**Mobile glass loading and breakout table**

**Who needs it and why**
- Small and medium glass-cutting shops, buying through machinery dealers. Two people now carry large panes from rack to table by hand, with injuries and breakages.
- The table fetches a pane from a leaning rack, lays it flat, floats it on air and snaps it along scored lines.
- A middle-priced machine. Owners do their own repairs, so wear parts must be standard stock.

**What it must handle**
- Float glass up to 3,660 x 2,440 x 19 mm (424 kg), and smaller part sheets.
- About 60 sheets a day, indoors, among glass splinters.
- Snapping both along and across the table.

**What it must fit**
- Racks that lean 3 to 10 degrees from upright. The pane's lower edge stands 250 mm above the floor, and rack feet reach up to 300 mm in front of it.
- Working surface 800 mm high, level with the tables beside it.
- With everything lowered, at most 4.0 x 2.5 m. Mass at most 1,600 kg.
- One 380 V, 16 A three-phase supply. There is no compressed air at the racks.

**Performance**
- Rack angle to flat in 20 s or less.
- Travels under its own power at 10 m/min or more, on floors sloping up to 2 %, and does not tip with the heaviest pane at the rack.
- One person can shift the floating pane.

**Safety**
- Suction holds twice the heaviest pane's weight at any vacuum at which lifting is allowed.
- The pane stays held if one suction circuit fails, and for 5 minutes after a power cut.
- An emergency stop at each corner.

**Making it**
- 120 a year, by a steel fabricator who welds in jigs. No machine there can bore a frame after it is welded.

**Design reasoning**

### A pane that changes sides

The heaviest pane weighs 424 x 9.81 = 4.16 kN. I put the tilt axis 420 mm above the floor and the cup faces 448 mm in front of it. From a 250 mm rack sole, the pane's middle then lies about 1.13 m along the arms.

- **Nearly flat:** 4.16 x 1.13 = 4.7 kN m. Arms and bars, estimated at 190 kg, add about 1.1, which makes 5.8 kN m.
- **At 102 degrees:** the pane's middle is 0.67 m on the rack side of the axis. The moment reverses to about 3.3 kN m, so the drive must hold in both directions.

The 448 mm stand-off also leaves about 365 mm between the pane's lower edge and the chassis, for rack feet of 300 mm.

### Main choices

| Question | Chosen | Alternative | Why it loses |
|---|---|---|---|
| What tilts | Arms rising through gaps in a fixed top | The whole top | About 395 kg more, 1.1 m out: 9.0 kN m with the pane |
| How many arms | Three, with twelve cups | Two, with eight | For equal grip the cups grow from 208 to about 250 mm, too wide for the 230 mm gaps |
| Tilt drive | Electric crank | Air cylinders | 58 kN on a 100 mm lever at 6 bar needs two 250 mm bores |
| Reach | Parallel links | Linear slides | Guideways lie open to splinters |

### A crank that slows at both ends

A 1.5 kW brake motor turns a 762:1 reducer that rides on the crank shaft. The cranks get 10.1 x 762 x 0.89 = 6,850 N m. Two 118 mm cranks pull 680 mm couplers on 150 mm levers. The linkage multiplies torque by 1.2 at its weakest, near 35 degrees, so the arms always have 8.2 kN m against the 5.8 needed. The crank turns 161 degrees at 11.2 degrees a second: 14.4 s. Both ends lie near dead centre, so the pane starts and lands slowly.

With the arms flat, each coupler carries 5.8 / (2 x 0.100) = 29 kN. Its weakest section, beside the lever bearing, has 549 mm²: 53 MPa. The couplers pull 142 mm inboard of the hinges and bend the 101.6 x 6.35 mm torque tube with 4.1 kN m: at most 80 MPa, whichever way the pull slants. The crank shaft is 76.2 mm. The reducer's 8,000 N m would twist it with 92 MPa if one crank took it all, and the couplers, pulling 115 mm beside its bearings, bend it with 3.3 kN m, or 77 MPa; both are before the keyways' notch effect, and the shaft's fatigue life with it is still to be calculated.

### Bars that lift as they draw back

Each cup bar rides on 255 mm links that swing from 18 to 37.5 degrees. Folding draws the pane back 75 mm and lifts it 40 mm along the arm, clear of the rack sole. At 102 degrees this takes about 870 N m; three 80 mm cylinders pull with 3 x 2,721 x 0.212 = 1,730 N m. Flat and folded, the cups lie 7 mm below the felt.

One 34.9 mm shaft keeps the bars in step. If an outer bar jams, the other two cylinders twist it with 2 x 3,016 x 0.233 = 1,410 N m: 168 MPa, where S355 yields at about 205.

A cup seals on 186 mm. At -74 kPa, from which lifting is allowed, it pulls 2.0 kN, so with friction of 0.5 twelve cups hold 12.1 kN in shear. Each arm has a check valve, a shut-off valve and a vacuum switch. Two hand valves on each bar close its top cup, or its upper two, for part sheets. When the bars fold, the lower valve comes to lie just past the arm's end; further down it would strike the arm.

### Four air boxes with breakers in them

Each table section is a tube frame closed by a sheet floor below and an 18 mm plywood deck above. A 3 kPa blower feeds them through the hollow rear rail. The heaviest pane overhangs the sections and rests on 5.82 m² of them, without the slots, so it needs 4,160 N / 5.82 m² = 0.71 kPa under it. There are 154 holes of 3 mm.

Four short beech strips in one line snap along the table, and two long ones snap across it. They rise about 21 mm above the felt. Two cylinders give 2.2 kN under each short strip and 5.8 kN under each long one.

### Standing and rolling with the pane out front

At the rack, the pane hangs 0.745 m ahead of the driven axle: 316 kg m, or about 380 with the arms. The table sections and tilt drive alone give about 570 the other way.

The pane puts about 600 kg on the front wheels. Even with three quarters of the 1,600 kg mass limit there too, each carries 900 kg against a rating of 1,000. Two 115 N m gearmotors push with 2 x 115 / 0.125 = 1,840 N. At the mass limit, 3 % rolling drag and a 2 % slope ask for 990 N. Running the wheels against each other turns the table; two castors follow.

### What the shop makes, and how

At 120 a year, stock tube and cut plate in welding jigs suit the work better than dies or patterns.

| Pieces | Material | Process and what it asks |
|---|---|---|
| Rails, ties, posts, section frames | S235 | Sawn or mitred tube; holes drilled in jigs |
| Beams, torque tube | S355 | Sawn tube |
| Cheeks, levers | S355 | Laser-cut, bored before welding, held in line by a bar |
| Hinge lugs, couplers | S355 | Plasma-cut and bored for spherical bearings |
| Cranks | S355 | Flame-cut, bored, broached |
| Crank shaft | 42CrMo4 | Ground bar, keyways milled |
| Axles, hinge and crank pins | C45 | Turned; keyways milled in the axles |
| Cabinet | DC01, 1.52 mm | Laser-cut, folded, welded |
| Decks | Plywood | Routed |
| Breaker strips | Beech | Sawn, drilled |

Since no frame can be bored after welding, the hinges and couplers use spherical bearings. Spacers locate the near hinge along its pin; the far one floats.

Motors, reducers, pillow blocks, wheels, cylinders, cups, valves and switchgear are bought.

### Lines past a moving axis

Air tubes, vacuum tubes and leads leave each arm in one loop that hangs past the tilt axis. Long runs lie in a tray under the beams, with lids where splinters fall through the arm gaps. Compressor, vacuum pump and blower travel on board.

A stop drops the motor brakes in, shuts the reach valve and blocks release of the cups.

### Building and mending it

Weld and paint the frames first. Then fit wheels, air units, tilt drive, arms, bars, table sections and cabinet, in that order. The crank shaft is built up on the bench. The link shaft lifts out through open slots in the root plates, so its split bearings can be changed with the arms in place.

### Check against the brief

- **Size:** met, about 3.62 x 2.25 m over buttons and levers, against 4.0 x 2.5. **Surface:** met, 800 mm.
- **Mass:** estimated at 1,300 to 1,450 kg; to be weighed.
- **Rack:** met; the arms reach 12 degrees past upright, and the chassis clears the feet by about 65 mm.
- **Tilt time:** met, 14.4 s for the full swing, plus about 2 s if it halts while the bars go out, of the 20 s allowed. **Travel:** met, 13.4 m/min against 10, with thrust for the slope.
- **Tipping:** 570 kg m against 380 on estimated masses; to be tested.
- **Twofold grip:** met on paper with all hand valves open, missed with the upper two cups on each bar shut. The vacuum switches allow lifting from -74 kPa, where the cups hold 2.9 times the weight in plain shear, and about 2.7 times at a 10 degree lean, where the pane also pulls away from them. Three cups on each bar would hold about 2.0 times there, with nothing over if the friction falls short of 0.5, and only 1.8 times at -65 kPa. With four, the grip stays twofold down to a friction of 0.37. Each lift waits longer for its vacuum in return. If the upper two cups on each bar are left shut after a part sheet, the switches below them still allow lifting, and the other six hold the heaviest pane only 1.35 times at that lean. The valves must be opened again before a full pane; so far only the operator's eye checks this. The hand valves need position switches that bar the lift of a full pane while one is shut, and a feeler above the top cups by which to know such a pane; the highest feeler now sits below them.
- **One circuit lost:** met on paper for the heaviest pane, and to be tested. Eight cups hold 1.9 times the weight at -74 kPa in plain shear. Losing an outer arm also twists the pane, whose weight then acts 0.52 m beside the eight cups' middle: at a 10 degree lean the middle arm's top cup has to hold about 0.80 kN and slips at 0.89. At -65 kPa it would slip at 0.77. With only three cups on each bar, the lowest would have to hold 1.06 kN even in plain shear, and slip at 1.0.
- **Five-minute hold:** check valves and a 7 l reservoir; to be tested.
- **Part sheets:** met only in part. Sheets under about 2.03 m high need the top cups shut, and those under 1.53 m the upper two on each bar. The cups still open hold the heaviest of these more than twice, but if an outer arm loses its vacuum they hold only about 320 kg with the top cups shut, and 190 kg with the upper two shut. Sheets under 0.90 m uncover the second cups from below, which have no valve of their own. Sheets under about 1.24 m wide hang on one arm alone, and fall if it loses its vacuum. From there to about 2.28 m they hang on two; if one of these loses its vacuum, the heaviest such sheet slips at a 10 degree lean, where the other arm's top cup would have to hold about 0.96 kN and slips at 0.92. How to hold heavier, lower and narrower ones has to be worked out. **Corner stops:** met, four.
- **Supply:** met on paper, and to be tested; the motor and inverter breakers are set to 15.8 A in all, and the control transformer can add 0.5 A, which is just over 16 A if everything runs at its limit. So the PLC keeps the 3.4 A blower off while arms or wheels are driven, which leaves 12.9 A. Air is made on board.
- **Floating by one person, snapping 19 mm glass, wear at 60 sheets a day among splinters:** to be tested.
- **Price:** not costed; a costing at 120 a year must show whether it stays middle-priced. **Repair from stock:** met for cups, cylinders and the bought bearings; missed for the link shaft's split bronze bearings, which are made pieces. Bought split bearings must replace them; whether a stock size fits between the root plates has to be worked out. The felt and the beech strips are made pieces too; owners need drawings by which to cut them from stock felt and timber.

One weak spot stays open: the link shaft has little reserve if a bar jams, and its 168 MPa leaves out the notch of the links' welds. A thicker shaft or less pressure in the reach cylinders must cure this before release. Near flat, the drive could press the arms down with 29 kN m, so the position switches must stop it before the buffers do. That does not save anyone caught beneath, so the tilt runs only while its key is held. Nothing in the model yet keeps the radio handset's user where the whole swing is in view; a fixed place for the tilt key, or another safeguard, must be added. The inverter's downward torque near flat must also be limited before release, to a value still to be worked out. The model below still lacks bought split bearings for the link shaft, position switches and a top feeler for the hand valves, and a hold for the part sheets that the list leaves out; all three must be in it before release.

design.py (build123d, millimetres) builds the pieces and their assembly, and ends with product, the parts list, where each made piece names the folder of its shop programs. Its other words: bodies: what moves as one, the first standing still; joins: how the copies of a body hold; joints: a tree, each at 0 in the pose drawn; stops: copies that meet at the end of a range; loops: pins that close a linkage; followers: pushed along until they touch; rolls: how it runs on the floor; cables: drawn only; order: each copy with the way it comes from, and how far; show: about six seconds of the product at work; along: threaded on before the wire is fixed; carries: the load of its use; yearly: how many are made in a year; spec: the ratings, loads, sizes and flows of such a product; drives: what moves each axis; tools: tool points with their payload. Part 1 of 5:

FILE: design.py
"""Mobile three-arm glass loading and breakout table.

x runs from the loading edge across the table, y along the tilt axis from the cabinet's end, z up.
Pieces of the arms are drawn flat: u (their x) along the arm from the tilt axis, v (their z) toward the cups.
"""

import math
from functools import cache

from build123d import *


SHEET, THIN, HEAVY, PLATE, FLAT, THICK = 1.52, 3.04, 4.76, 6.35, 9.53, 12.7
WALL = 3  # of the lighter tubes
SEAM = 0.25  # play of a piece in the hole that it is welded into
LUG_PLAY = 0.2  # added to the holes of lugs that a jig holds in line while they are welded
RIVET_NUTS, NUT_SINK, NUT_FLANGE = {4: (6, 11, 5), 5: (7, 13, 6), 6: (9, 15, 7)}, 0.5, 1.5  # by thread: hole, length, and the plain part above the thread

# Table
TABLE_W, TABLE_L, TABLE_H = 2080, 3600, 800
MIDDLE = TABLE_L / 2
OUTER_W, GAP = 650, 230
INNER_Y = OUTER_W + GAP
INNER_W = MIDDLE - GAP / 2 - INNER_Y
FELT, DECK = 3, 18
FRAME_W, FRAME_H = 38.1, 82.55
FRAME_TOP = TABLE_H - FELT - DECK
FRAME_Z = FRAME_TOP - FRAME_H
FLOOR_Z, FLOOR_T = FRAME_Z + 8, 2.28  # the plenum's floor
RIB_X = (570, 1520)
AIR_HOLE, AIR_PITCH, AIR_COLUMNS = 3, 190, 11
SCREW_PITCH, SCREWS_A_ROW, SCREW_SINK, FELT_HOLE = 92, 7, 11.2, 9
SLOT_X, SLOT_W = 990, 40
CROSS_SLOT = 35
PLENUM_Y = 2 * FRAME_W + CROSS_SLOT  # where an inner section's plenum begins
OUTER_SLOT, INNER_SLOT = (42, 556), (115, 695)  # from the edge that is nearer the table's end
TROUGH_W, TROUGH_H = 76.2, 38.1
STUB_D, STUB_WALL, STUB_L, STUB_BORE = 50.8, 1.5, 45, 47
OUTER_STUB, INNER_STUB, BLOWER_Y = 450, 570, 3330

# Breakers
STRIP_W, STRIP_H, LONG_STRIP_H, STRIP_GRIP, LONG_STRIP_GRIP, STRIP_PLAY = 30, 39, 48, 33, 28, 4
CARRIER_W, LONG_CARRIER_H, LONG_CARRIER_WALL, LONG_BREAKER = 28.575, 50.8, 2.5, 1990
SHORT_SCREWS, LONG_SCREWS = (-200, 200), (-900, -300, 300, 900)
SHORT_LIFT = dict(bore=50, side=65.5, high=70, holes=46.5, screw=6, head=11, sink=2, rod=16, thread=10, rod_hole=18, head_room=17)  # ISO 21287, 50 x 25
LONG_LIFT = dict(bore=80, side=95.5, high=79, holes=72, screw=8, head=14, sink=7.5, rod=20, thread=12, rod_hole=22, head_room=19)  # ISO 21287, 80 x 25
SHORT_LIFTERS, LONG_LIFTERS, LIFTER_OUT, BREAK_LIFT, ROD_THREAD, STRIP_BORE = (-150, 150), (-400, 400), 10, 25, 20, 10
STRIP_Z = FRAME_TOP - TROUGH_H + LIFTER_OUT + PLATE
LONG_STRIP_Z = FRAME_Z - FLAT + LIFTER_OUT + LONG_CARRIER_H

# Chassis
RAIL, RAIL_X = 88.9, (375, 1785)
FRONT_RAIL_WALL, FRONT_RAIL_GRIP = 7.94, 3  # its wall, and how much more its rivet nuts grip than the others
WHEEL_D, WHEEL_W, WHEEL_X, WHEEL_Y = 250, 60, 8, 1035
AXLE_BLOCK = dict(high=42.9, long=165, wide=48, bolts=121, slot=17, foot=17, hub=41, bore=31.75, ring=(15.9, 22.2), screw=6, seat=62)  # UCP206-20
BEAM_W, BEAM_H, BEAM_FRONT, BEAM_OUTSIDE = 50.8, 88.9, -120, 190
BEAM_Z = WHEEL_D / 2 + AXLE_BLOCK["high"]
BEAM_BACK = RAIL_X[1] + RAIL / 2
BEAM_Y = (WHEEL_Y - (BEAM_OUTSIDE - BEAM_W) / 2, WHEEL_Y + (BEAM_OUTSIDE - BEAM_W) / 2)
BEAM_IN = WHEEL_Y + BEAM_OUTSIDE / 2
RAIL_Z = BEAM_Z + BEAM_H
RAIL_TOP = RAIL_Z + RAIL
CENTRE_X, SPAN = sum(RAIL_X) / 2, RAIL_X[1] - RAIL_X[0] + RAIL
POST_W, POST_D = 38.1, 76.2
POST_X = (RAIL_X[0] + (RAIL - POST_W) / 2, RAIL_X[1] - (RAIL - POST_W) / 2)
CAP_L, CAP_HOLES = 110, 76
BACKING_W, BACKING_X = 25.4, (BEAM_FRONT + 6, 96)
STAY_Y, STAY_L, STAY_Z = THIN, 290, 558
DROP_X, DROP_L = 1851, 95
BEARER, BEARER_H, BEARER_Y = 76.2, 63.5, 1292
TIE_Y, UNIT_DECK = (3095, 3525), (1300, 480)
CASTOR_Y, CASTOR_D, CASTOR_TRAIL, CASTOR_HOLES = 720, 200, 55, (105, 80)
CASTOR_H = RAIL_Z - THICK
STOP_X, STOP_POST, BUFFER_D, BUFFER_H = 78, 38.1, 36, 30
SHELF, SHELF_SLOPE, PEDAL_SCREW = (76, 134), 33, -58
TAB, TAB_Y, TAB_X = 58, 28, (187, 1978)
STOP_TAB = (85, 250)  # of the stop buttons under the table, from its corners
CLIP_AT, CLIP_DROP, BUNDLE_D = (215, 243), 24, 25  # x and z where the hanging lines are clipped to the beam
CLIP_R = BUNDLE_D / 2 + 3.5
LOOP_Y = WHEEL_Y - BEAM_OUTSIDE / 2 - CLIP_R
LOOP = [(-62, 872, 360), (14, 898, 100), (135, LOOP_Y, CLIP_AT[1]), (255, LOOP_Y, CLIP_AT[1]), (370, LOOP_Y, 190)]  # the middle of the near arm's lines
LOOP_TIES = [(0, 0.05), (0, 0.55), (1, 0.75), (3, 0.35)]  # leg of the loop, and share of its length
PANEL_HOLE = 22.3  # for standard 22 mm panel parts

# Cable tray under the beams
TRAY_X, TRAY_L, TRAY_W, TRAY_H, TRAY_FLANGE, TRAY_LID = 570, 1220, 200, 50, 20, 250
TRAY_SCREW_X = (TRAY_X - (TRAY_W + TRAY_FLANGE) / 2, TRAY_X + (TRAY_W + TRAY_FLANGE) / 2)
TRAY_SCREW_Y = [y - MIDDLE + TRAY_L / 2 for y in BEAM_Y]

# Spherical plain bearings to ISO 12240-1, series E
HINGE_BALL = dict(bore=50, outside=75, inner=35, outer=28, sphere=66)
CRANK_BALL = dict(bore=40, outside=62, inner=28, outer=22, sphere=53)
LEVER_BALL = dict(bore=30, outside=47, inner=22, outer=18, sphere=40.7)
BALL_SHOULDER, BALL_GRIP = 2, 0.06

# Tilt hinge and arms
AXIS_X, AXIS_Z, TILT, TILT_MAX = -64, 420, 51.5, 102
ARM_Y = (OUTER_W + GAP / 2, MIDDLE, TABLE_L - OUTER_W - GAP / 2)
CHEEK_W, HINGE_D, LUG, LUG_R, LUG_TAIL, HINGE_KEEPER = 110, HINGE_BALL["bore"], 31.75, 55, 66, 34
HINGE_SPACER = (50.8, 60.325, (BEAM_OUTSIDE - HINGE_BALL["inner"]) / 2 - 0.5)  # bore, outside and length
TORQUE, TORQUE_U = 101.6, 60
ARM_W, ARM_H, ARM_V, ARM_U = 101.6, 50.8, 169, (257, 1215)
ROOT_OUTLINE = [(TORQUE_U - 6, ARM_V + 28), (TORQUE_U, TORQUE), (TORQUE_U, 0), (170, 0), (652, 142), (652, ARM_V + 28)]
LINK_U, LINK_L, LINK_W, LINK_END, LINK_ANGLE = (82, 1190), 255, 41, 23, 37.5
SLEEVE_D, SLEEVE_L, PIN_D, PIN_SEAT, PIN_PLAY = 28.575, 116, 20, 23, 0.04
LINK_Y = SLEEVE_L / 2 + 0.5 + FLAT / 2
LINK_OUT = LINK_Y + FLAT / 2
SHAFT_D, SHAFT_EYE, SHAFT_SLOT = 34.925, 24, 37
SHAFT_BUSH, SHAFT_BORE, BUSH_BOLTS = (69.85, 38.1, 25.4), 35.1, 52  # one half of a split bearing
ROD_SLOT = (120, 32)

# Cup bars
BAR, BAR_U = 44.45, (130, 1844)
LINK_RUN = LINK_L * math.cos(math.radians(LINK_ANGLE))
BAR_V = ARM_V + LINK_L * math.sin(math.radians(LINK_ANGLE))
CUP_U, CUP_V, CUP_D, CUP_H = (183, 1280, 1780, 650), 448, 208, 50  # the last cup stands between the first two
BOSS_D, BOSS_BACK, BOSS_FRONT = 31.75, BAR / 2 + 3, BAR / 2 + 18
STEM_AF, STEM_THREAD, BOSS_THREAD = 25.4, 24, 30
STEM_L = CUP_V - CUP_H - BAR_V - BOSS_FRONT
G14, G38, M20 = (13.16, 1.337), (16.66, 1.337), (20, 1.5)  # diameter and pitch; G1/4 and G3/8 are pipe threads
TUBE_V = -BOSS_BACK - 15
VALVE_U, FEELER_U, FEELER_V, FEELER_Y = (1470, 1215), (357, 960, 1535), 62, 8  # the lower valve passes the arm's end when the bar folds
LOOP_SIDES, ROOT_VALVE_Y = (1, 1, -1), 36  # the side on which each arm's lines hang, and there the valve that shuts off the whole arm
GAUGE_U, GAUGE, GAUGE_SEAT, GAUGE_SCREWS = 245, (36, 28, 27), 20, [(-10, -10), (10, 10)]  # each bar's vacuum switch
FEELER_HOLES, LEAD_HOLE, VALVE_SCREWS = 44, 10, [(-9, -9), (9, 9)]
LEADS = [(470, 335, -9), (830, 770, 9), (1665, 1665, 9)]  # u where a feeler's lead enters the bar, u where it leaves, and its y

# Reach cylinder, 80 x 75 with a centre trunnion
EYE_U, EYE_Y, TRUNNION_U, TRUNNION_V, STROKE = 1054, -31.5, 1073, 39, 75
CYLINDER_SIDE, CYLINDER_Z, TRUNNION_D, TRUNNION_W, EYE_SHANK = 94, (-93, 89), 25, 114, 77
BARREL_D, TIE_RODS, REED_Z = 86, 70, (35, -43)
ROD_SLEEVE = (21.575, 28.575, 12)  # bore, outside and length
CYLINDER_PORTS = (CYLINDER_Z[0] + 14, CYLINDER_Z[1] - 17)
CYLINDER_L = math.hypot(EYE_U - TRUNNION_U, BAR_V - TRUNNION_V)
CYLINDER_LEAN = math.degrees(math.atan2(EYE_U - TRUNNION_U, BAR_V - TRUNNION_V))
MOUNT_W, MOUNT_V, MOUNT_BOLTS, MOUNT_BOLT_V = 112, (105, 202), 80, 123
BRACKET_Y = TRUNNION_W / 2 + 0.5 + FLAT / 2
MOUNT_Y = BRACKET_Y + (FLAT + HEAVY) / 2
SPACER_L = MOUNT_Y - HEAVY / 2 - EYE_Y - ARM_W / 2

# Tilt drive
CRANK_BLOCK = dict(high=82.6, long=275, wide=74, bolts=217, slot=25, foot=28, hub=80, bore=76.2, ring=(33.3, 44.5), screw=12, seat=130)  # UCP215-48
CRANK_PAD = (305, 76.2, 19.05)
CRANK_X, CRANK_Z = 625, RAIL_TOP + BEARER_H + CRANK_PAD[2] + CRANK_BLOCK["high"]
CRANK_R, CRANK_T, CRANK_HUB, CRANK_EYE, PIN_SEAT_D, PIN_FILLET, PIN_GRIP = 118, 50.8, 64, 42, 45, 0.6, 0.06
COUPLER_L, COUPLER_T, COUPLER_EYE, COUPLER_Y, COUPLER_GAP, BOSS_R = 680, 25.4, 46, 1177, 3, 34
LEVER_R, LEVER_ANGLE, LEVER_KEEPER, DRIVE_PIN = 150, -120, 24, LEVER_BALL["bore"]
LEVER_Y = (COUPLER_T + THICK) / 2 + 1
CRANK_Y = COUPLER_Y + COUPLER_T / 2 + COUPLER_GAP + CRANK_T / 2
CRANK_SHAFT_L = TABLE_L - 2 * CRANK_Y + CRANK_T
REDUCER_Y, REDUCER_W, OUTPUT_W, OUTPUT_D, OUTPUT_SCREW = 1510, 280, 340, 110, 159
REDUCER_OUTLINE = [(-160, -250), (270, -250), (330, -165), (330, 45), (190, 160), (-110, 160), (-160, 110)]
MOTOR_AT, REACTION_AT = (330, 0, -60), (375, -210)  # from the crank shaft: the motor's flange, and the eye of the reducer's torque arm
CRANK_KEY, REDUCER_KEY = (19.05, 19.05, 60, 10.7), (19.05, 19.05, 250, 10.7)  # ANSI B17.1: width, height, length, depth in the shaft
CRANK_STOP_T, CRANK_STOP_FOOT = 38.1, (125, 270)
SENSOR_X, SENSOR_Z, SENSOR_THREAD, SENSOR_OUT = (-124, 96), (CRANK_Z - 9, CRANK_Z + 68), (18, 1), 6.5
SENSORS = [(0, 0), (0, 1), (1, 0)]  # tab and hole of the switches that see the crank: nearly flat, mid-swing and upright

# Crank guards, from the outer face
GUARD_Y, GUARD_L, GUARD_H, GUARD_FLANGES, GUARD_BEND = 1135, 350, 345, (171, 110), 3.2
GUARD_SCREWS = [(x, BEARER_Y - GUARD_Y) for x in (-140, 140)]

# Travel drive; the gearmotor. It dips so that its motor passes under the front rail
AXLE_D, AXLE_END_D, AXLE_START = AXLE_BLOCK["bore"], 25, 938
GEARBOX_Y, GEARBOX_W, GEARBOX_R, GEARBOX_DIP, HOLLOW_L = 1315, 103, 72, 4, 112
TRAVEL_ARM, TRAVEL_ARM_ANGLE, TRAVEL_ARM_T = 150, 110, 6
AXLE_KEY = (8, 7, 50, 4)  # DIN 6885
AXLE_STEP, AXLE_L = GEARBOX_Y - HOLLOW_L / 2 - AXLE_START, GEARBOX_Y + HOLLOW_L / 2 - 0.5 - AXLE_START

# The front tube ends short of the tilt levers, whose sweep stays 50 clear of the straps that carry it (ISO 13854)
FRONT_TUBE, FRONT_X, FRONT_END, STRAP_W, STRAP_LAP = 50.8, -89.4, 1260, 31.75, 60

# Cabinet
SHIM = (22, 30)  # of the packing on each of its screws; its thickness is picked to fill the gap
CABINET_W, CABINET_H, CABINET_D, CABINET_Y = SPAN - 2 * (RAIL + NUT_FLANGE + THIN), 404, 300, 50
CABINET_Z = RAIL_Z + CABINET_H / 2
CABINET_BACK = CABINET_Y + SHEET + CABINET_D
DOOR_W, DOOR_H, DOOR_D, DOOR_GAP, OPENING = 629, 355, 15, 2, (596, 331)
DOOR_X, DOOR_Y = (DOOR_W + DOOR_GAP) / 2, CABINET_Y - 2 - DOOR_D
HINGE_BARREL, HINGE_Z = 10, 112
ISOLATOR_AT, LAMP_AT, LOCK_AT, TONGUE = (-210, 66), (-108, 70), (-260, -10), (20, 120)
POST_Z = (RAIL_TOP + FRAME_Z - PLATE) / 2
SIDE_SCREWS = [(50, -160), (250, -160), (12, POST_Z - CABINET_Z)]  # behind the front, above the middle
DOOR_EARTH, FLOOR_EARTH, EARTH_L = (DOOR_W / 2 - 50, -120), (560, 60), 12
GLANDS, GLAND_PITCH, GLAND_Z = 15, 80, -166
PANEL, PANEL_T, PANEL_X, PANEL_UP, PANEL_HOLES, STANDOFF = (570, 285), 1.9, 320, 16, (540, 255), 15
DIN_Y, DIN_L, DIN_X = (85, -80), (500, 320), (0, -90)
DUCT_L, DUCT_Y = 500, (2, -112)
INVERTER_X, INVERTER_Y, INVERTER_HOLES = (-205, -100, 5), 30, (60, 170)
SUPPLY_AT, SUPPLY_HOLES, TRANSFORMER_AT, TRANSFORMER_HOLES = (112, 30), (77, 117), (218, -35), (70, 70)
SHORT_DIN_AT, SHORT_DIN_L, PANEL_EARTH = (218, 80), 100, (-264, -60)
BOARD, BOARD_R, BOARD_AT, BOARD_HOLES, BOARD_UP = (150, 90), 3, (170, -76), (70, 80), 10
SUPPLY_TERMINAL, INPUT_TERMINAL, VALVE_TERMINAL, COIL_TERMINALS, TERMINAL_Y = -54, 35, -35, (35, 52), 39

# Air units on their deck: place, and the spacing of their feet
UNITS = {"Blower": ((380, -105), (240, 100)), "Compressor": ((95, -60), (170, 160)), "Vacuum pump": ((-120, -60), (170, 160)), "Filter regulator": ((95, 155), (90, 40)), "Vacuum filter": ((-120, 155), (90, 40))}
TANK_X, TANK_FEET, TANK_D = (-535, -335), (100, 330), 180
UNIT_Y = sum(TIE_Y) / 2
MANIFOLD_X, JUNCTION_X, DUMP_X, MANIFOLD_HOLES, FOOT = 560, 750, 940, (156, BEAM_OUTSIDE - BEAM_W), 8

CLEAR = {3: 3.4, 4: 4.5, 5: 5.5, 6: 6.6, 8: 9, 10: 11, 12: 13.5, 20: 22}
X, Y, Z = Vector(1, 0, 0), Vector(0, 1, 0), Vector(0, 0, 1)
LOW = (Align.CENTER, Align.CENTER, Align.MIN)
CUT = Mode.SUBTRACT


# Sizes that follow from the linkages

def polar(r, angle, centre=(0, 0)):
    return centre[0] + r * math.cos(math.radians(angle)), centre[1] + r * math.sin(math.radians(angle))


def bearing_to(a, b):
    return math.degrees(math.atan2(b[1] - a[1], b[0] - a[0]))


def corner(a, b, opposite):
    """The angle of a triangle between its sides a and b."""
    return math.degrees(math.acos((a * a + b * b - opposite * opposite) / (2 * a * b)))


def lever_pin_at(tilt):
    return polar(LEVER_R, LEVER_ANGLE + tilt, (AXIS_X, AXIS_Z))


def crank_angle_at(tilt):
    pin, centre = lever_pin_at(tilt), (CRANK_X, CRANK_Z)
    return bearing_to(centre, pin) % 360 - corner(math.dist(pin, centre), CRANK_R, COUPLER_L)


CRANK_ANGLE = crank_angle_at(TILT)
LEVER_PIN = lever_pin_at(TILT)
CRANK_PIN = polar(CRANK_R, CRANK_ANGLE, (CRANK_X, CRANK_Z))
CRANK_END = crank_angle_at(TILT_MAX)  # 10 deg short of dead centre
STOP_WAY = CRANK_END - math.degrees(math.acos((CRANK_HUB - CRANK_EYE) / CRANK_R))  # there the crank's flank faces this way
STOP_FACE = polar(CRANK_EYE + BUFFER_H, STOP_WAY, polar(CRANK_R, CRANK_END))
TRAVEL_EYE = polar(TRAVEL_ARM, TRAVEL_ARM_ANGLE, (WHEEL_X, WHEEL_D / 2))
EYE_PIVOT = (EYE_U - LINK_RUN, ARM_V)  # the rod's eye swings about this point
LINK_FOLDED = bearing_to(EYE_PIVOT, (TRUNNION_U, TRUNNION_V)) + corner(math.dist(EYE_PIVOT, (TRUNNION_U, TRUNNION_V)), LINK_L, CYLINDER_L - STROKE)


# Features

def aim(at, way):
    return Location(Plane(origin=at, z_dir=way))


def grid(spacing, centre=(0, 0)):
    return [(centre[0] + i * spacing[0] / 2, centre[1] + j * spacing[1] / 2) for i in (-1, 1) for j in (-1, 1)]


def row(pitch, count, centre=0):
    return [centre + (k - (count - 1) / 2) * pitch for k in range(count)]


def block(x, y, z, mode=Mode.ADD):
    with Locations((sum(x) / 2, sum(y) / 2, sum(z) / 2)):
        Box(abs(x[1] - x[0]), abs(y[1] - y[0]), abs(z[1] - z[0]), mode=mode)


def rounds(d, starts, way, length, mode=Mode.ADD):
    with Locations(*[aim(at, way) for at in starts]):
        Cylinder(d / 2, length, align=LOW, mode=mode)


def holes(d, starts, way, depth):
    rounds(d, starts, way, depth, CUT)


def nut_holes(d, starts, way, depth):
    """Holes for rivet nuts of thread d, countersunk so that the heads lie flush."""
    with Locations(*[aim(at, -way) for at in starts]):
        CounterSinkHole(RIVET_NUTS[d][0] / 2, RIVET_NUTS[d][0] / 2 + NUT_SINK, depth, 90)


def hexagon(af, z, height, mode=Mode.ADD):
    with BuildSketch(Plane.XY.offset(z)) as outline:
        RegularPolygon(af / 2, 6, major_radius=False)
    extrude(outline.sketch, height, mode=mode)


def tube(axis, length, w, h, wall):
    """Box tube about the origin; w lies along the next axis and h along the one after."""
    with BuildPart() as part:
        with BuildSketch({"X": Plane.YZ, "Y": Plane.ZX, "Z": Plane.XY}[axis].offset(-length / 2)):
            RectangleRounded(w, h, 2 * wall)
            RectangleRounded(w - 2 * wall, h - 2 * wall, wall, mode=CUT)
        extrude(amount=length)
    return part.part


def plate(size, thickness, bores=(), radius=3, plane=Plane.XY):
    """A rectangle about the origin, with (diameter, points) of holes."""
    with BuildPart() as part:
        with BuildSketch(plane.offset(-thickness / 2)):
            RectangleRounded(*size, radius)
            for d, points in bores:
                with Locations(*points):
                    Circle(d / 2, mode=CUT)
        extrude(amount=thickness)
    return part.part


def turned(profile):
    """A round piece about z, from the (diameter, z) corners of its section."""
    with BuildPart() as part:
        with BuildSketch(Plane.XZ):
            Polygon(*[(d / 2, z) for d, z in profile], align=None)
        revolve(axis=Axis.Z)
    return part.part


def ring(bore, outside, length):
    return turned([(bore, 0), (outside, 0), (outside, length), (bore, length)])


def two_eyes(length, r0, r1):
    """The outline round two circles, the second at x = length."""
    side = math.degrees(math.acos((r0 - r1) / length))
    (a, b), (c, d) = polar(r0, side), polar(r1, side)
    with BuildSketch() as outline:
        with BuildLine():
            ThreePointArc((a, b), (-r0, 0), (a, -b))
            Line((a, -b), (length + c, -d))
            ThreePointArc((length + c, -d), (length + r1, 0), (length + c, d))
            Line((length + c, d), (a, b))
        make_face()
    return outline.sketch


def keyway(key, d, at, side=1):
    """A keyway on top (1) or underneath (-1) of a shaft of diameter d along y."""
    with BuildSketch(Plane.XY.offset(side * (d / 2 - key[3]))) as outline:
        with Locations((0, at)):
            SlotOverall(key[2], key[0], rotation=90)
    extrude(outline.sketch, side * key[1], mode=CUT)


def keyway_top(key, d):
    return d / 2 + key[1] - key[3] + 0.3


def keyed_bore(key, d, y, twin=False):
    """A hub's bore along y, with its keyway on top; a twin has another underneath."""
    holes(d, [(0, y[0], 0)], Y, y[1] - y[0])
    block((-key[0] / 2, key[0] / 2), y, (-twin * keyway_top(key, d), keyway_top(key, d)), CUT)


def ball_seat(size, x, thick):
    """The press seat of a spherical bearing in the middle of a plate, with a shoulder on the side +y."""
    holes(size["outside"] - BALL_GRIP, [(x, -thick / 2, 0)], Y, (thick + size["outer"]) / 2)
    holes(size["outside"] - 2 * BALL_SHOULDER, [(x, -thick / 2, 0)], Y, thick)


# Details that follow from the main sizes

def both(y):
    return y, TABLE_L - y


class Section:
    """The layout of a table section, from the edge that is nearer the table's end."""

    def __init__(self, y, width, deck, plenum, slot, rows, stub):
        self.y, self.width, self.deck, self.stub = y, width, deck, stub
        self.span, self.middle = width - FRAME_W - plenum, (plenum + width - FRAME_W) / 2
        self.slot, self.lifter = slot[1] - slot[0], sum(slot) / 2
        self.air_holes = [(x, y) for x in row(AIR_PITCH, AIR_COLUMNS, TABLE_W / 2 + 10) for y in row(AIR_PITCH, rows, self.middle)]
        self.screws = [(x, y) for x in (FRAME_W / 2, TABLE_W - FRAME_W / 2) for y in row(SCREW_PITCH, SCREWS_A_ROW, width / 2)]


OUTER = Section(0, OUTER_W, 0, FRAME_W, OUTER_SLOT, 3, OUTER_STUB)
INNER = Section(INNER_Y, INNER_W, FRAME_W + CROSS_SLOT, PLENUM_Y, INNER_SLOT, 4, INNER_STUB)
STUB_Y = sorted(y for s in (OUTER, INNER) for y in both(s.y + s.stub))
STUB_Z = FLOOR_Z + FLOOR_T - STUB_L
WELL_L = FRAME_TOP - TROUGH_H - FLOOR_Z - FLOOR_T
CAP_SCREW_X = [x for post in POST_X for x in row(CAP_HOLES, 2, post)]
STOP_L = AXIS_Z - BUFFER_H - FLAT - RAIL_Z
RECEIVER_Y, RECEIVER_HOLES = 120, 190
PORTS, PORT_Y = [(x, z) for z in (22, 42) for x in row(17, 8)], 60  # on each side of the manifold and the junction box
UNIT_FEET = [p for at, feet in UNITS.values() for p in grid(feet, at)] + [p for x in TANK_X for p in grid(TANK_FEET, (x, 0))]

TAPPED = 24  # depth of the threads in the ends of pins and bosses
SLEEVE_HOLE = 28.97
LINK_PIN_L, LINK_PIN_HEAD = 2 * LINK_OUT, (30, 4)
KEEPER_HEAD, HINGE_PIN_HEAD, LEVER_PIN_HEAD = 6, 81, 62
HINGE_PIN_L, LEVER_PIN_L = BEAM_OUTSIDE + 2 * THICK, 2 * LEVER_Y + THICK
BOSS_BORE, BOSS_PORT, STEM_BORE = 11.8, 14, 8
STEM_END = [(0, 0), (17.7, 0), (17.7, 3.15), (20, 3.15), (20, STEM_THREAD - 1.2), (17.6, STEM_THREAD), (0, STEM_THREAD)]
STUD_D, STUD_HOLE, EYE_W = 25.4, 25.5, 16
STUD_SHOULDER = BAR / 2 + 3 - EYE_Y - EYE_W / 2 - 0.2
EYE_STUD = [(0, 0), (STUD_D - 1, 0), (STUD_D, 0.5), (STUD_D, STUD_SHOULDER), (PIN_D - PIN_PLAY, STUD_SHOULDER), (PIN_D - PIN_PLAY, STUD_SHOULDER + EYE_W - 0.1), (PIN_D - PIN_PLAY - 1, STUD_SHOULDER + EYE_W + 0.4), (0, STUD_SHOULDER + EYE_W + 0.4)]
CRANK_BORE = CRANK_BLOCK["bore"] + 0.08  # slides onto the bright bar
PIN_SHOULDER = COUPLER_GAP + (COUPLER_T - CRANK_BALL["inner"]) / 2
PIN_JOURNAL, PIN_TIP = CRANK_BALL["bore"] - PIN_PLAY / 2, PIN_SHOULDER + CRANK_BALL["inner"] - 0.5
CRANK_PIN_SECTION = [(0, -CRANK_T), (PIN_SEAT_D - 2, -CRANK_T), (PIN_SEAT_D + PIN_GRIP, 1 - CRANK_T), (PIN_SEAT_D + PIN_GRIP, PIN_SHOULDER), (PIN_JOURNAL, PIN_SHOULDER), (PIN_JOURNAL, PIN_TIP - 1), (PIN_JOURNAL - 2, PIN_TIP), (0, PIN_TIP)]
CRANK_KEYS = [(CRANK_KEY, y - MIDDLE) for y in both(CRANK_Y + (CRANK_KEY[2] - CRANK_T) / 2 + 2)]
SHAFT_KEYS = {1: [*CRANK_KEYS, (REDUCER_KEY, REDUCER_Y - MIDDLE)], -1: CRANK_KEYS}  # on top and underneath
AXLE_SECTION = [(0, 0), (AXLE_D - 2, 0), (AXLE_D, 1), (AXLE_D, AXLE_STEP - 0.5), (AXLE_D - 1, AXLE_STEP), (AXLE_END_D, AXLE_STEP), (AXLE_END_D, AXLE_L - 1), (AXLE_END_D - 2, AXLE_L), (0, AXLE_L)]
AXLE_KEYS = [(AXLE_D, WHEEL_Y - AXLE_START), (AXLE_END_D, GEARBOX_Y - AXLE_START)]
BEAM_ROW = sorted(both(BEAM_Y[0]) + both(BEAM_Y[1]))
STRAP_L = FRONT_END + STRAP_LAP - BEAM_IN - THICK
REACTION_H, TRAVEL_LUG_H = CRANK_Z + REACTION_AT[1] - RAIL_Z, TRAVEL_EYE[1] - BEAM_Z - FRONT_TUBE

WORM_OFFSET, ROD_TIP = 63, CYLINDER_L - EYE_SHANK + 28
ROLLER_AT, DOWN_PRESS = (-4, 58), 4  # the flat arms press their switch's roller in by this much; it trips after 3.7
HANDSET, HANDSET_AT, RECEIVER_X, RECEIVER_L, RECEIVER_H, LATCH_Y = (168, 46, 74), (236, 68), (-38, 17), 165, 70, (-42, 42)
RECEIVER_GLAND = (-22, RECEIVER_L / 2 + 14, -45)
PEDAL_L, THROTTLE_PORT, ROLLER_D = 100, (22, 0, 14), 18
TANK_Z = TANK_D / 2 + 25
TANK_TOP, TANK_DRAIN = (0, 0, TANK_Z + TANK_D / 2 + 20), (0, 170, TANK_Z - TANK_D / 2 + 9)
DUMP_PORTS = [(-15, 40, 22), (15, 40, 62)]  # inlet and outlet
DIN_SIZES = {"Circuit breaker": (54, 82, 76, 3), "Contactor": (45, 77, 92, 4), "Safety relay": (22.5, 99, 114, 4), "Primary breaker": (36, 82, 76, 2), "Secondary breaker": (18, 82, 76, 1), "Terminals": (120, 70, 48, 15), "PLC": (140, 90, 80, 16)}  # width, height, depth, poles
CAM_Z = DOOR_Y - CABINET_Y - SHEET - 0.1

BOARD_SCREWS = [(x, y) for x in row(BOARD_HOLES[0], 3) for y in row(BOARD_HOLES[1], 2)]
BOARD_POSTS = [(BOARD_AT[0] + x, BOARD_AT[1] + y) for x, y in BOARD_SCREWS]
BEND_R, DOOR_RELIEF, GLAND_HOLE, VENT, BOARD_T = 1.6, 1, 20.2, (70, 6), 1.6
VENTS = [(x, 150) for x in row(24, 12, PANEL_X)]
BACK_VENTS = [(x, 178) for x in row(90, 6, PANEL_X)]
ISOLATOR_HOLES, LOCK_HOLE = (48, 48), 19.2
LEFT_DOOR_HOLES = [(PANEL_HOLE, [LAMP_AT]), (12, [ISOLATOR_AT]), (CLEAR[4], grid(ISOLATOR_HOLES, ISOLATOR_AT))]
RIGHT_DOOR_HOLES = [(LOCK_HOLE, [LOCK_AT])]
DIN_SCREWS = [(x, y) for y, length, at in zip(DIN_Y, DIN_L, DIN_X) for x in row(length - 24, 2, at)]
DUCT_SCREWS = [[(x, y) for x in row(DUCT_L - 40, 2)] for y in DUCT_Y]
DRIVE_SCREWS = [p for x in INVERTER_X for p in grid(INVERTER_HOLES, (x, INVERTER_Y))[::3]] + grid(TRANSFORMER_HOLES, TRANSFORMER_AT)
SHORT_DIN_SCREWS = [(x, SHORT_DIN_AT[1]) for x in row(SHORT_DIN_L - 24, 2, SHORT_DIN_AT[0])]
PANEL_NUTS = [DIN_SCREWS + DUCT_SCREWS[0], DRIVE_SCREWS + SHORT_DIN_SCREWS + DUCT_SCREWS[1]]


# Chassis

def make_front_rail():
    """It passes the couplers' pull from the crank bearers on its top to the beams below."""
    with BuildPart() as rail:
        add(tube("Y", TABLE_L - 2 * THIN, RAIL, RAIL, FRONT_RAIL_WALL))
        holes(RIVET_NUTS[6][0], [(RAIL / 2, CABINET_Y + y - MIDDLE, CABINET_Z + z - RAIL_Z - RAIL / 2) for y, z in SIDE_SCREWS[:2]], -X, FRONT_RAIL_WALL)
    return rail.part


def make_rear_rail():
    """It is also the duct from the blower to the four sections"""
    with BuildPart() as rail:
        add(tube("Y", TABLE_L - 2 * THIN, RAIL, RAIL, HEAVY))
        holes(RIVET_NUTS[6][0], [(-RAIL / 2, CABINET_Y + y - MIDDLE, CABINET_Z + z - RAIL_Z - RAIL / 2) for y, z in SIDE_SCREWS[:2]], X, HEAVY)
        holes(STUB_BORE, [(0, y - MIDDLE, RAIL / 2) for y in [*STUB_Y, BLOWER_Y]], -Z, HEAVY)
    return rail.part


def make_rail_cap():
    return plate((RAIL, RAIL), THIN, radius=6, plane=Plane.XZ)


def make_beam():
    middle = (BEAM_FRONT + BEAM_BACK) / 2
    with BuildPart() as beam:
        add(tube("X", BEAM_BACK - BEAM_FRONT, BEAM_W, BEAM_H, PLATE))
        holes(CLEAR[12], [(x - middle, 0, -BEAM_H / 2) for x in row(AXLE_BLOCK["bolts"], 2, WHEEL_X)], Z, PLATE)
        holes(6, [(x - middle, 0, BEAM_H / 2) for at in (MANIFOLD_X, JUNCTION_X, DUMP_X) for x in row(MANIFOLD_HOLES[0], 2, at)], -Z, PLATE)
        holes(6, [(x - middle, 0, -BEAM_H / 2) for x in TRAY_SCREW_X], Z, PLATE)
        for way in (Y, -Y):
            holes(6, [Vector(CLIP_AT[0] - middle, 0, CLIP_AT[1] - CLIP_DROP - BEAM_Z - BEAM_H / 2) - way * BEAM_W / 2], way, PLATE)
    return beam.part


def make_backing_bar():
    """It lies inside a beam and takes the bolts of the wheel's bearing"""
    with BuildPart() as bar:
        block(BACKING_X, (-BACKING_W / 2, BACKING_W / 2), (-THICK / 2, THICK / 2))
        holes(12, [(x, 0, THICK / 2) for x in row(AXLE_BLOCK["bolts"], 2, WHEEL_X)], -Z, THICK)
    return bar.part


def make_beam_cap():
    return plate((BEAM_OUTSIDE, BEAM_H), THIN, radius=6, plane=Plane.YZ)


def make_front_tube():
    return tube("Y", TABLE_L - 2 * FRONT_END, FRONT_TUBE, FRONT_TUBE, HEAVY)


def make_front_strap():
    with BuildPart() as strap:
        Box(STRAP_W, STRAP_L, THICK)
    return strap.part


def eye_lug(r, foot, high, hole, thick):
    """An eye about the origin, on a foot between two values of x that lies high below it."""
    with BuildPart() as lug:
        with BuildSketch(Plane.XZ):
            Circle(r)
            Polygon((-r, 0), (foot[0], -high), (foot[1], -high), (r, 0), align=None)
            Circle(hole / 2, mode=CUT)
        extrude(amount=thick / 2, both=True)
    return lug.part


def make_travel_lug():  # holds a travel gearbox's torque arm
    return eye_lug(16, row(FRONT_TUBE - 2 * HEAVY, 2, FRONT_X - TRAVEL_EYE[0]), TRAVEL_LUG_H, CLEAR[10], PLATE)


def make_reaction_lug():  # two hold the tilt reducer's torque arm
    with BuildPart() as lug:
        add(eye_lug(BOSS_R, row(BEARER, 2), REACTION_H, DRIVE_PIN + LUG_PLAY, THICK))
        holes(6, [(0, -THICK / 2, LEVER_KEEPER)], Y, THICK)
    return lug.part


def make_reducer_bearer():
    return tube("Y", TABLE_L - 2 * BEAM_IN, BEARER, BEARER, PLATE)


def make_tie():
    return tube("X", SPAN, BEAM_W, BEAM_H, HEAVY)


def make_crank_bearer():
    with BuildPart() as bearer:
        add(tube("X", SPAN, BEARER, BEARER_H, PLATE))
        holes(CLEAR[20], [(x - CENTRE_X, 0, BEARER_H / 2) for x in row(CRANK_BLOCK["bolts"], 2, CRANK_X)], -Z, PLATE)
        holes(6, [(CRANK_X + x - CENTRE_X, 0, -BEARER_H / 2) for x, _ in GUARD_SCREWS], Z, PLATE)
    return bearer.part


def make_post():
    return tube("Z", FRAME_Z - PLATE - RAIL_TOP, POST_W, POST_D, WALL)


def make_cabinet_post():
    with BuildPart() as post:
        add(make_post())
        holes(RIVET_NUTS[6][0], [(POST_W / 2, CABINET_Y + SIDE_SCREWS[2][0] - POST_D / 2, 0)], -X, WALL)
    return post.part


def make_post_cap():
    return plate((CAP_L, POST_D), PLATE, [(CLEAR[6], [(x, (FRAME_W - POST_D) / 2) for x in row(CAP_HOLES, 2)])])


def make_stay():
    with BuildPart() as stay:
        add(tube("Y", STAY_L, FRAME_W, FRAME_W, WALL))
        nut_holes(5, [(0, y - STAY_Y - STAY_L / 2, -FRAME_W / 2) for y in row(RECEIVER_HOLES, 2, RECEIVER_Y)], Z, WALL)
    return stay.part


def make_stay_cap():
    return plate((FRAME_W, FRAME_W), THIN, radius=4, plane=Plane.XZ)


def make_cheek():
    with BuildPart() as cheek:
        with BuildSketch(Plane.XZ):
            Circle(CHEEK_W / 2)
            Rectangle(CHEEK_W, AXIS_Z - BEAM_Z, align=(Align.CENTER, Align.MAX))
            Circle((HINGE_D + LUG_PLAY) / 2, mode=CUT)
        extrude(amount=THICK / 2, both=True)
        holes(6, [(0, -THICK / 2, -HINGE_KEEPER)], Y, THICK)
    return cheek.part


def make_bearing_pad():
    with BuildPart() as pad:
        Box(*CRANK_PAD)
        holes(20, [(x, 0, CRANK_PAD[2] / 2) for x in row(CRANK_BLOCK["bolts"], 2)], -Z, CRANK_PAD[2])
    return pad.part


def make_crank_stop():
    """Its buffer meets the crank at the upper end of the tilt, before dead centre. The origin is the crank's axis"""
    (a, b), foot = CRANK_STOP_FOOT, RAIL_TOP + PLATE - CRANK_Z
    low, high = (polar(BUFFER_D / 2 + 4, STOP_WAY + side, STOP_FACE) for side in (-90, 90))
    with BuildPart() as stop:
        with BuildSketch(Plane.XZ):
            Polygon((a, foot), (b, foot), (b, foot + BEARER_H - PLATE), high, low, align=None)
        extrude(amount=CRANK_STOP_T / 2, both=True)
        holes(8, [(STOP_FACE[0], 0, STOP_FACE[1])], Vector(polar(1, STOP_WAY)[0], 0, polar(1, STOP_WAY)[1]), 14)
    return stop.part


def make_bearing_stop():  # takes the coupler's pull off the bolts
    with BuildPart() as stop:
        Box(THICK, 48, THICK)
    return stop.part


def make_sensor_tab():
    with BuildPart() as tab:
        with BuildSketch(Plane.XZ):
            with Locations((0, (RAIL_TOP + 30 + SENSOR_Z[1] + 22) / 2)):
                RectangleRounded(44, SENSOR_Z[1] + 22 - RAIL_TOP - 30, 5)
            with Locations(*[(0, z) for z in SENSOR_Z]):
                Circle(SENSOR_THREAD[0] / 2, mode=CUT)
        extrude(amount=HEAVY / 2, both=True)
    return tab.part


def make_cable_tray():
    """A hat section, screwed under two beams by its flanges; two are welded end to end"""
    outer = BEND_R + SHEET
    with BuildPart() as tray:
        with BuildSketch(Plane.XZ) as section:
            with BuildLine():
                half = [(TRAY_W / 2 + TRAY_FLANGE, 0), (TRAY_W / 2 - SHEET, 0), (TRAY_W / 2 - SHEET, SHEET - TRAY_H), (0, SHEET - TRAY_H), (0, -TRAY_H), (TRAY_W / 2, -TRAY_H), (TRAY_W / 2, -SHEET), (TRAY_W / 2 + TRAY_FLANGE, -SHEET)]
                Polyline(*half, close=True)
            make_face()
            for k, radius in ((1, outer), (2, BEND_R), (5, outer), (6, BEND_R)):
                fillet(section.vertices().sort_by_distance((*half[k], 0))[0], radius)
            mirror(about=Plane.YZ)
        extrude(amount=TRAY_L / 2, both=True)
        holes(CLEAR[6], [(x - TRAY_X, y, 0) for x in TRAY_SCREW_X for y in TRAY_SCREW_Y], -Z, SHEET)
    return tray.part


def make_tray_lid():  # keeps the cullet that falls through an arm's slot off the cables
    return plate((TRAY_W + TRAY_FLANGE, TRAY_LID), SHEET)


def make_castor_pad():
    return plate((160, 120), THICK, [(10, grid(CASTOR_HOLES))], radius=8)


def make_unit_deck():
    return plate(UNIT_DECK, HEAVY, [(CLEAR[8], UNIT_FEET)], radius=8)


def make_stop_post():
    return tube("Z", STOP_L, STOP_POST, STOP_POST, WALL)


def make_stop_cap():
    return plate((STOP_POST, STOP_POST), FLAT, [(8, [(0, 0)])], radius=4)


def make_pedal_shelf():
    return plate(SHELF, PLATE, [(5, [(0, PEDAL_SCREW)])], radius=2)


def make_button_tab():
    return plate((TAB, TAB), THIN, [(PANEL_HOLE, [(0, 0)])], radius=2, plane=Plane.XZ)


def make_drop_tube():
    return tube("Z", DROP_L, POST_W, POST_D, WALL)


def make_air_stub():
    return ring(STUB_D - 2 * STUB_WALL, STUB_D, STUB_L)


# Table sections. Their y runs from the edge that is nearer the table's end.

def mitred(axis, length, outside):
    """A frame tube with both ends at 45 degrees; its long face lies on the side that outside (1 or -1) gives."""
    corners = [(s * (length / 2 - cut), outside * (FRAME_W / 2 - cut)) for s, cut in ((-1, -1), (1, -1), (1, FRAME_W + 1), (-1, FRAME_W + 1))]
    with BuildPart() as part:
        add(tube("X", length, FRAME_W, FRAME_H, WALL) if axis == "X" else tube("Y", length, FRAME_H, FRAME_W, WALL))
        with BuildSketch():
            Polygon(*[c if axis == "X" else c[::-1] for c in corners], align=None)
        extrude(amount=FRAME_H, both=True, mode=Mode.INTERSECT)
    return part.part


def side_tube(outside):
    with BuildPart() as side:
        add(mitred("X", TABLE_W, outside))
        nut_holes(6, [(x - TABLE_W / 2, 0, -FRAME_H / 2) for x in CAP_SCREW_X], Z, WALL)
    return side.part


def make_near_side_tube():
    return side_tube(-1)


def make_far_side_tube():
    return side_tube(1)


def end_tube(width):
    with BuildPart() as end:
        add(mitred("Y", width, -1))
        nut_holes(5, [(0, y, FRAME_H / 2) for y in row(SCREW_PITCH, SCREWS_A_ROW)], -Z, WALL)
    return end.part


def make_outer_end_tube():
    return end_tube(OUTER_W)


def make_inner_end_tube():
    return end_tube(INNER_W)


def make_slot_tube():
    return tube("X", TABLE_W - 2 * FRAME_W, FRAME_W, FRAME_H, WALL)


def make_outer_rib():
    return tube("Y", OUTER.span, FRAME_W, FRAME_W, WALL)


def make_inner_rib():
    return tube("Y", INNER.span, FRAME_W, FRAME_W, WALL)


def lifter_holes(size, centre=(0, 0)):
    return grid((size["holes"], size["holes"]), centre)


def trough(section):
    """A channel that keeps the plenum's air out of the breaker's slot"""
    lifters = [(section.lifter - section.middle + y, 0) for y in SHORT_LIFTERS]
    with BuildPart() as channel:
        with BuildSketch(Plane.YZ.offset(-section.span / 2)):
            Rectangle(TROUGH_W, TROUGH_H, align=(Align.CENTER, Align.MIN))
            with Locations((0, PLATE)):
                Rectangle(TROUGH_W - 2 * PLATE, TROUGH_H, align=(Align.CENTER, Align.MIN), mode=CUT)
        extrude(amount=section.span)
        holes(SHORT_LIFT["rod_hole"], [(*at, 0) for at in lifters], Z, PLATE)
        holes(6, [(x, y, 0) for at in lifters for x, y in lifter_holes(SHORT_LIFT, at)], Z, PLATE)
    return channel.part


def make_outer_trough():
    return trough(OUTER)


def make_inner_trough():
    return trough(INNER)


def make_lifter_well():
    """Welded between trough and floor, it keeps the plenum shut round a lifter"""
    return tube("Z", WELL_L, TROUGH_W, TROUGH_W, WALL)


def plenum_floor(section):
    with BuildPart() as floor:
        with BuildSketch():
            with Locations((TABLE_W / 2, section.middle)):
                Rectangle(TABLE_W - 2 * FRAME_W, section.span)
            with Locations(*[(SLOT_X, section.lifter + y) for y in SHORT_LIFTERS]):
                RectangleRounded(TROUGH_W - 2 * WALL, TROUGH_W - 2 * WALL, WALL, mode=CUT)
            with Locations((RAIL_X[1], section.stub)):
                Circle((STUB_D + SEAM) / 2, mode=CUT)
        extrude(amount=FLOOR_T / 2, both=True)
    return floor.part


def make_outer_floor():
    return plenum_floor(OUTER)


def make_inner_floor():
    return plenum_floor(INNER)


def make_lifter_bridge():
    return plate((110, 100), FLAT, [(LONG_LIFT["rod_hole"], [(0, 0)]), (LONG_LIFT["screw"], lifter_holes(LONG_LIFT))])


def table_top(section, screw_hole):
    """The outline that board and felt share."""
    with BuildSketch() as top:
        with Locations((0, section.deck)):
            Rectangle(TABLE_W, section.width - section.deck, align=(Align.MIN, Align.MIN))
        with Locations((SLOT_X, section.lifter)):
            RectangleRounded(SLOT_W, section.slot, 6.5, mode=CUT)
        with Locations(*section.air_holes):
            Circle(AIR_HOLE / 2, mode=CUT)
        with Locations(*section.screws):
            Circle(screw_hole / 2, mode=CUT)
    return top.sketch


def deck(section):
    with BuildPart() as board:
        extrude(table_top(section, CLEAR[5]), DECK, dir=Z)
        with Locations(*[(x, y, DECK) for x, y in section.screws]):
            CounterSinkHole(CLEAR[5] / 2, SCREW_SINK / 2, counter_sink_angle=90)
    return board.part


def make_first_deck():
    return deck(OUTER)


def make_second_deck():
    return deck(INNER)


def make_third_deck():
    return mirror(deck(INNER), Plane.XZ)


def make_fourth_deck():
    return mirror(deck(OUTER), Plane.XZ)


def felt(section):
    with BuildPart() as cloth:
        extrude(table_top(section, FELT_HOLE), FELT / 2, both=True)
    return cloth.part


def make_outer_felt():
    return felt(OUTER)


def make_inner_felt():
    return felt(INNER)


def make_edge_board():
    with BuildPart() as board:
        Box(TABLE_W, FRAME_W, DECK)
    return board.part


def make_edge_felt():
    with BuildPart() as cloth:
        Box(TABLE_W, FRAME_W, FELT)
    return cloth.part


def breaker_strip(length, high, grip, lifters, screws):
    with BuildPart() as strip:
        Box(length, STRIP_W, high, align=LOW)
        for x in lifters:
            holes(SHORT_LIFT["head_room"], [(x, 0, 0)], Z, 12)  # room for the head of the rod's screw
        with Locations(*[(x, 0, high) for x in screws]):
            CounterBoreHole(CLEAR[5] / 2, STRIP_BORE / 2, high - grip)
    return strip.part


def make_outer_strip():
    return breaker_strip(OUTER.slot - 2 * STRIP_PLAY, STRIP_H, STRIP_GRIP, SHORT_LIFTERS, SHORT_SCREWS)


def make_inner_strip():
    return breaker_strip(INNER.slot - 2 * STRIP_PLAY, STRIP_H, STRIP_GRIP, SHORT_LIFTERS, SHORT_SCREWS)


def make_long_strip():
    return breaker_strip(LONG_BREAKER, LONG_STRIP_H, LONG_STRIP_GRIP, [], LONG_SCREWS)


def make_short_carrier():
    return plate((490, CARRIER_W), PLATE, [(CLEAR[10], [(x, 0) for x in SHORT_LIFTERS]), (5, [(x, 0) for x in SHORT_SCREWS])])


def make_long_carrier():
    tops = [(x, 0, LONG_CARRIER_H / 2) for x in LONG_LIFTERS]
    with BuildPart() as carrier:
        add(tube("X", LONG_BREAKER, CARRIER_W, LONG_CARRIER_H, LONG_CARRIER_WALL))
        holes(CLEAR[LONG_LIFT["thread"]], tops, -Z, LONG_CARRIER_H)
        holes(LONG_LIFT["head_room"], tops, -Z, 2 * LONG_CARRIER_WALL + 2)
        nut_holes(5, [(x, 0, LONG_CARRIER_H / 2) for x in LONG_SCREWS], -Z, LONG_CARRIER_WALL)
    return carrier.part


# Arms

def make_torque_tube():
    with BuildPart() as torque:
        add(tube("Y", ARM_Y[2] - ARM_Y[0] + ARM_W, TORQUE, TORQUE, PLATE))
        holes(4, [(-TORQUE / 2, arm - MIDDLE + side * ROOT_VALVE_Y + y, v) for arm, side in zip(ARM_Y, LOOP_SIDES) for v, y in VALVE_SCREWS], X, PLATE)
    return torque.part


def torque_notch():
    """The torque tube's section, to be left out of the plates that sit on it."""
    with BuildSketch() as notch:
        with Locations((TORQUE_U + TORQUE / 2, TORQUE / 2)):
            RectangleRounded(TORQUE, TORQUE, 2 * PLATE)
    return notch.sketch


def root_plate(notched):
    with BuildPart() as root:
        with BuildSketch(Plane.XZ):
            Polygon(*ROOT_OUTLINE, align=None)
            with Locations(polar(SHAFT_SLOT, LINK_ANGLE, (LINK_U[0], ARM_V))):
                SlotCenterToCenter(2 * SHAFT_SLOT, SHAFT_SLOT, LINK_ANGLE, mode=CUT)  # the link shaft lifts out by this slot
            if notched:
                add(torque_notch(), mode=CUT)
                with Locations((TORQUE_U + TORQUE - 15, TORQUE - 15), (TORQUE_U + 15, TORQUE), (TORQUE_U + TORQUE, 15)):
                    Rectangle(TORQUE, TORQUE, align=(Align.MAX, Align.MAX), mode=CUT)
        extrude(amount=PLATE / 2, both=True)
    return root.part


def make_end_root_plate():
    return root_plate(False)


def make_root_plate():
    return root_plate(True)

def make_arm_tube():
    middle = sum(ARM_U) / 2
    with BuildPart() as arm:
        add(tube("X", ARM_U[1] - ARM_U[0], ARM_W, ARM_H, WALL))
        with BuildSketch():
            with Locations((TRUNNION_U - middle, EYE_Y)):
                SlotOverall(*ROD_SLOT)
        extrude(amount=ARM_H, both=True, mode=CUT)
        holes(SLEEVE_HOLE, [(LINK_U[1] - middle, -ARM_W / 2, 0)], Y, ARM_W)
    return arm.part


def make_hinge_lug():
    with BuildPart() as lug:
        with BuildSketch(Plane.XZ):
            Circle(LUG_R)
            Polygon(polar(LUG_R, 145), polar(LUG_R, -75), (TORQUE_U + LUG_TAIL, -24), (TORQUE_U + LUG_TAIL, 0), (TORQUE_U, 0), (TORQUE_U, TORQUE - 14), (TORQUE_U - 60, TORQUE - 14), align=None)
        extrude(amount=LUG / 2, both=True)
        ball_seat(HINGE_BALL, 0, LUG)
    return lug.part


def make_hinge_spacer():  # two locate the near hinge between its cheeks; the far one floats on its pin
    return ring(*HINGE_SPACER)


def make_lever():
    pin = polar(LEVER_R, LEVER_ANGLE)
    with BuildPart() as lever:
        with BuildSketch(Plane.XZ):
            with Locations(pin):
                Circle(BOSS_R)
            Polygon(polar(BOSS_R, 155, pin), polar(BOSS_R, -62, pin), (TORQUE_U + TORQUE - 14, -28), (TORQUE_U + TORQUE - 14, 0), (TORQUE_U, 0), (TORQUE_U, TORQUE - 14), (TORQUE_U - 48, TORQUE - 14), align=None)
            with Locations(pin):
                Circle((DRIVE_PIN + LUG_PLAY) / 2, mode=CUT)
        extrude(amount=THICK / 2, both=True)
        holes(6, [(pin[0], -THICK / 2, pin[1] + LEVER_KEEPER)], Y, THICK)
    return lever.part


def make_mount_spacer():
    return tube("Y", SPACER_L, ARM_H, ARM_W, WALL)


def mount_plate(top):
    with BuildPart() as mount:
        with BuildSketch(Plane.XZ):
            with Locations((0, (MOUNT_V[0] + top) / 2)):
                RectangleRounded(MOUNT_W, top - MOUNT_V[0], 2)
            with Locations(*[(u, MOUNT_BOLT_V) for u in row(MOUNT_BOLTS, 2)]):
                Circle(CLEAR[10] / 2, mode=CUT)
        extrude(amount=HEAVY / 2, both=True)
    return mount.part


def make_near_mount():
    return mount_plate(MOUNT_V[1])


def make_far_mount():
    return mount_plate(ARM_V - ARM_H / 2)


def make_trunnion_bracket():
    high = MOUNT_BOLT_V - TRUNNION_V
    with BuildPart() as bracket:
        with BuildSketch(Plane.XZ):
            Circle(25)
            Polygon(polar(25, 205), polar(25, -25), (54, high - 20), (54, high + 14), (-54, high + 14), (-54, high - 20), align=None)
            Circle(TRUNNION_D / 2, mode=CUT)
        extrude(amount=FLAT / 2, both=True)
        holes(10, [(u, -FLAT / 2, high) for u in row(MOUNT_BOLTS, 2)], Y, FLAT)
    return bracket.part


def make_rod_sleeve():
    """The rod end is tightened against it. It is round, and passes the arm's slot at any angle"""
    return ring(*ROD_SLEEVE)
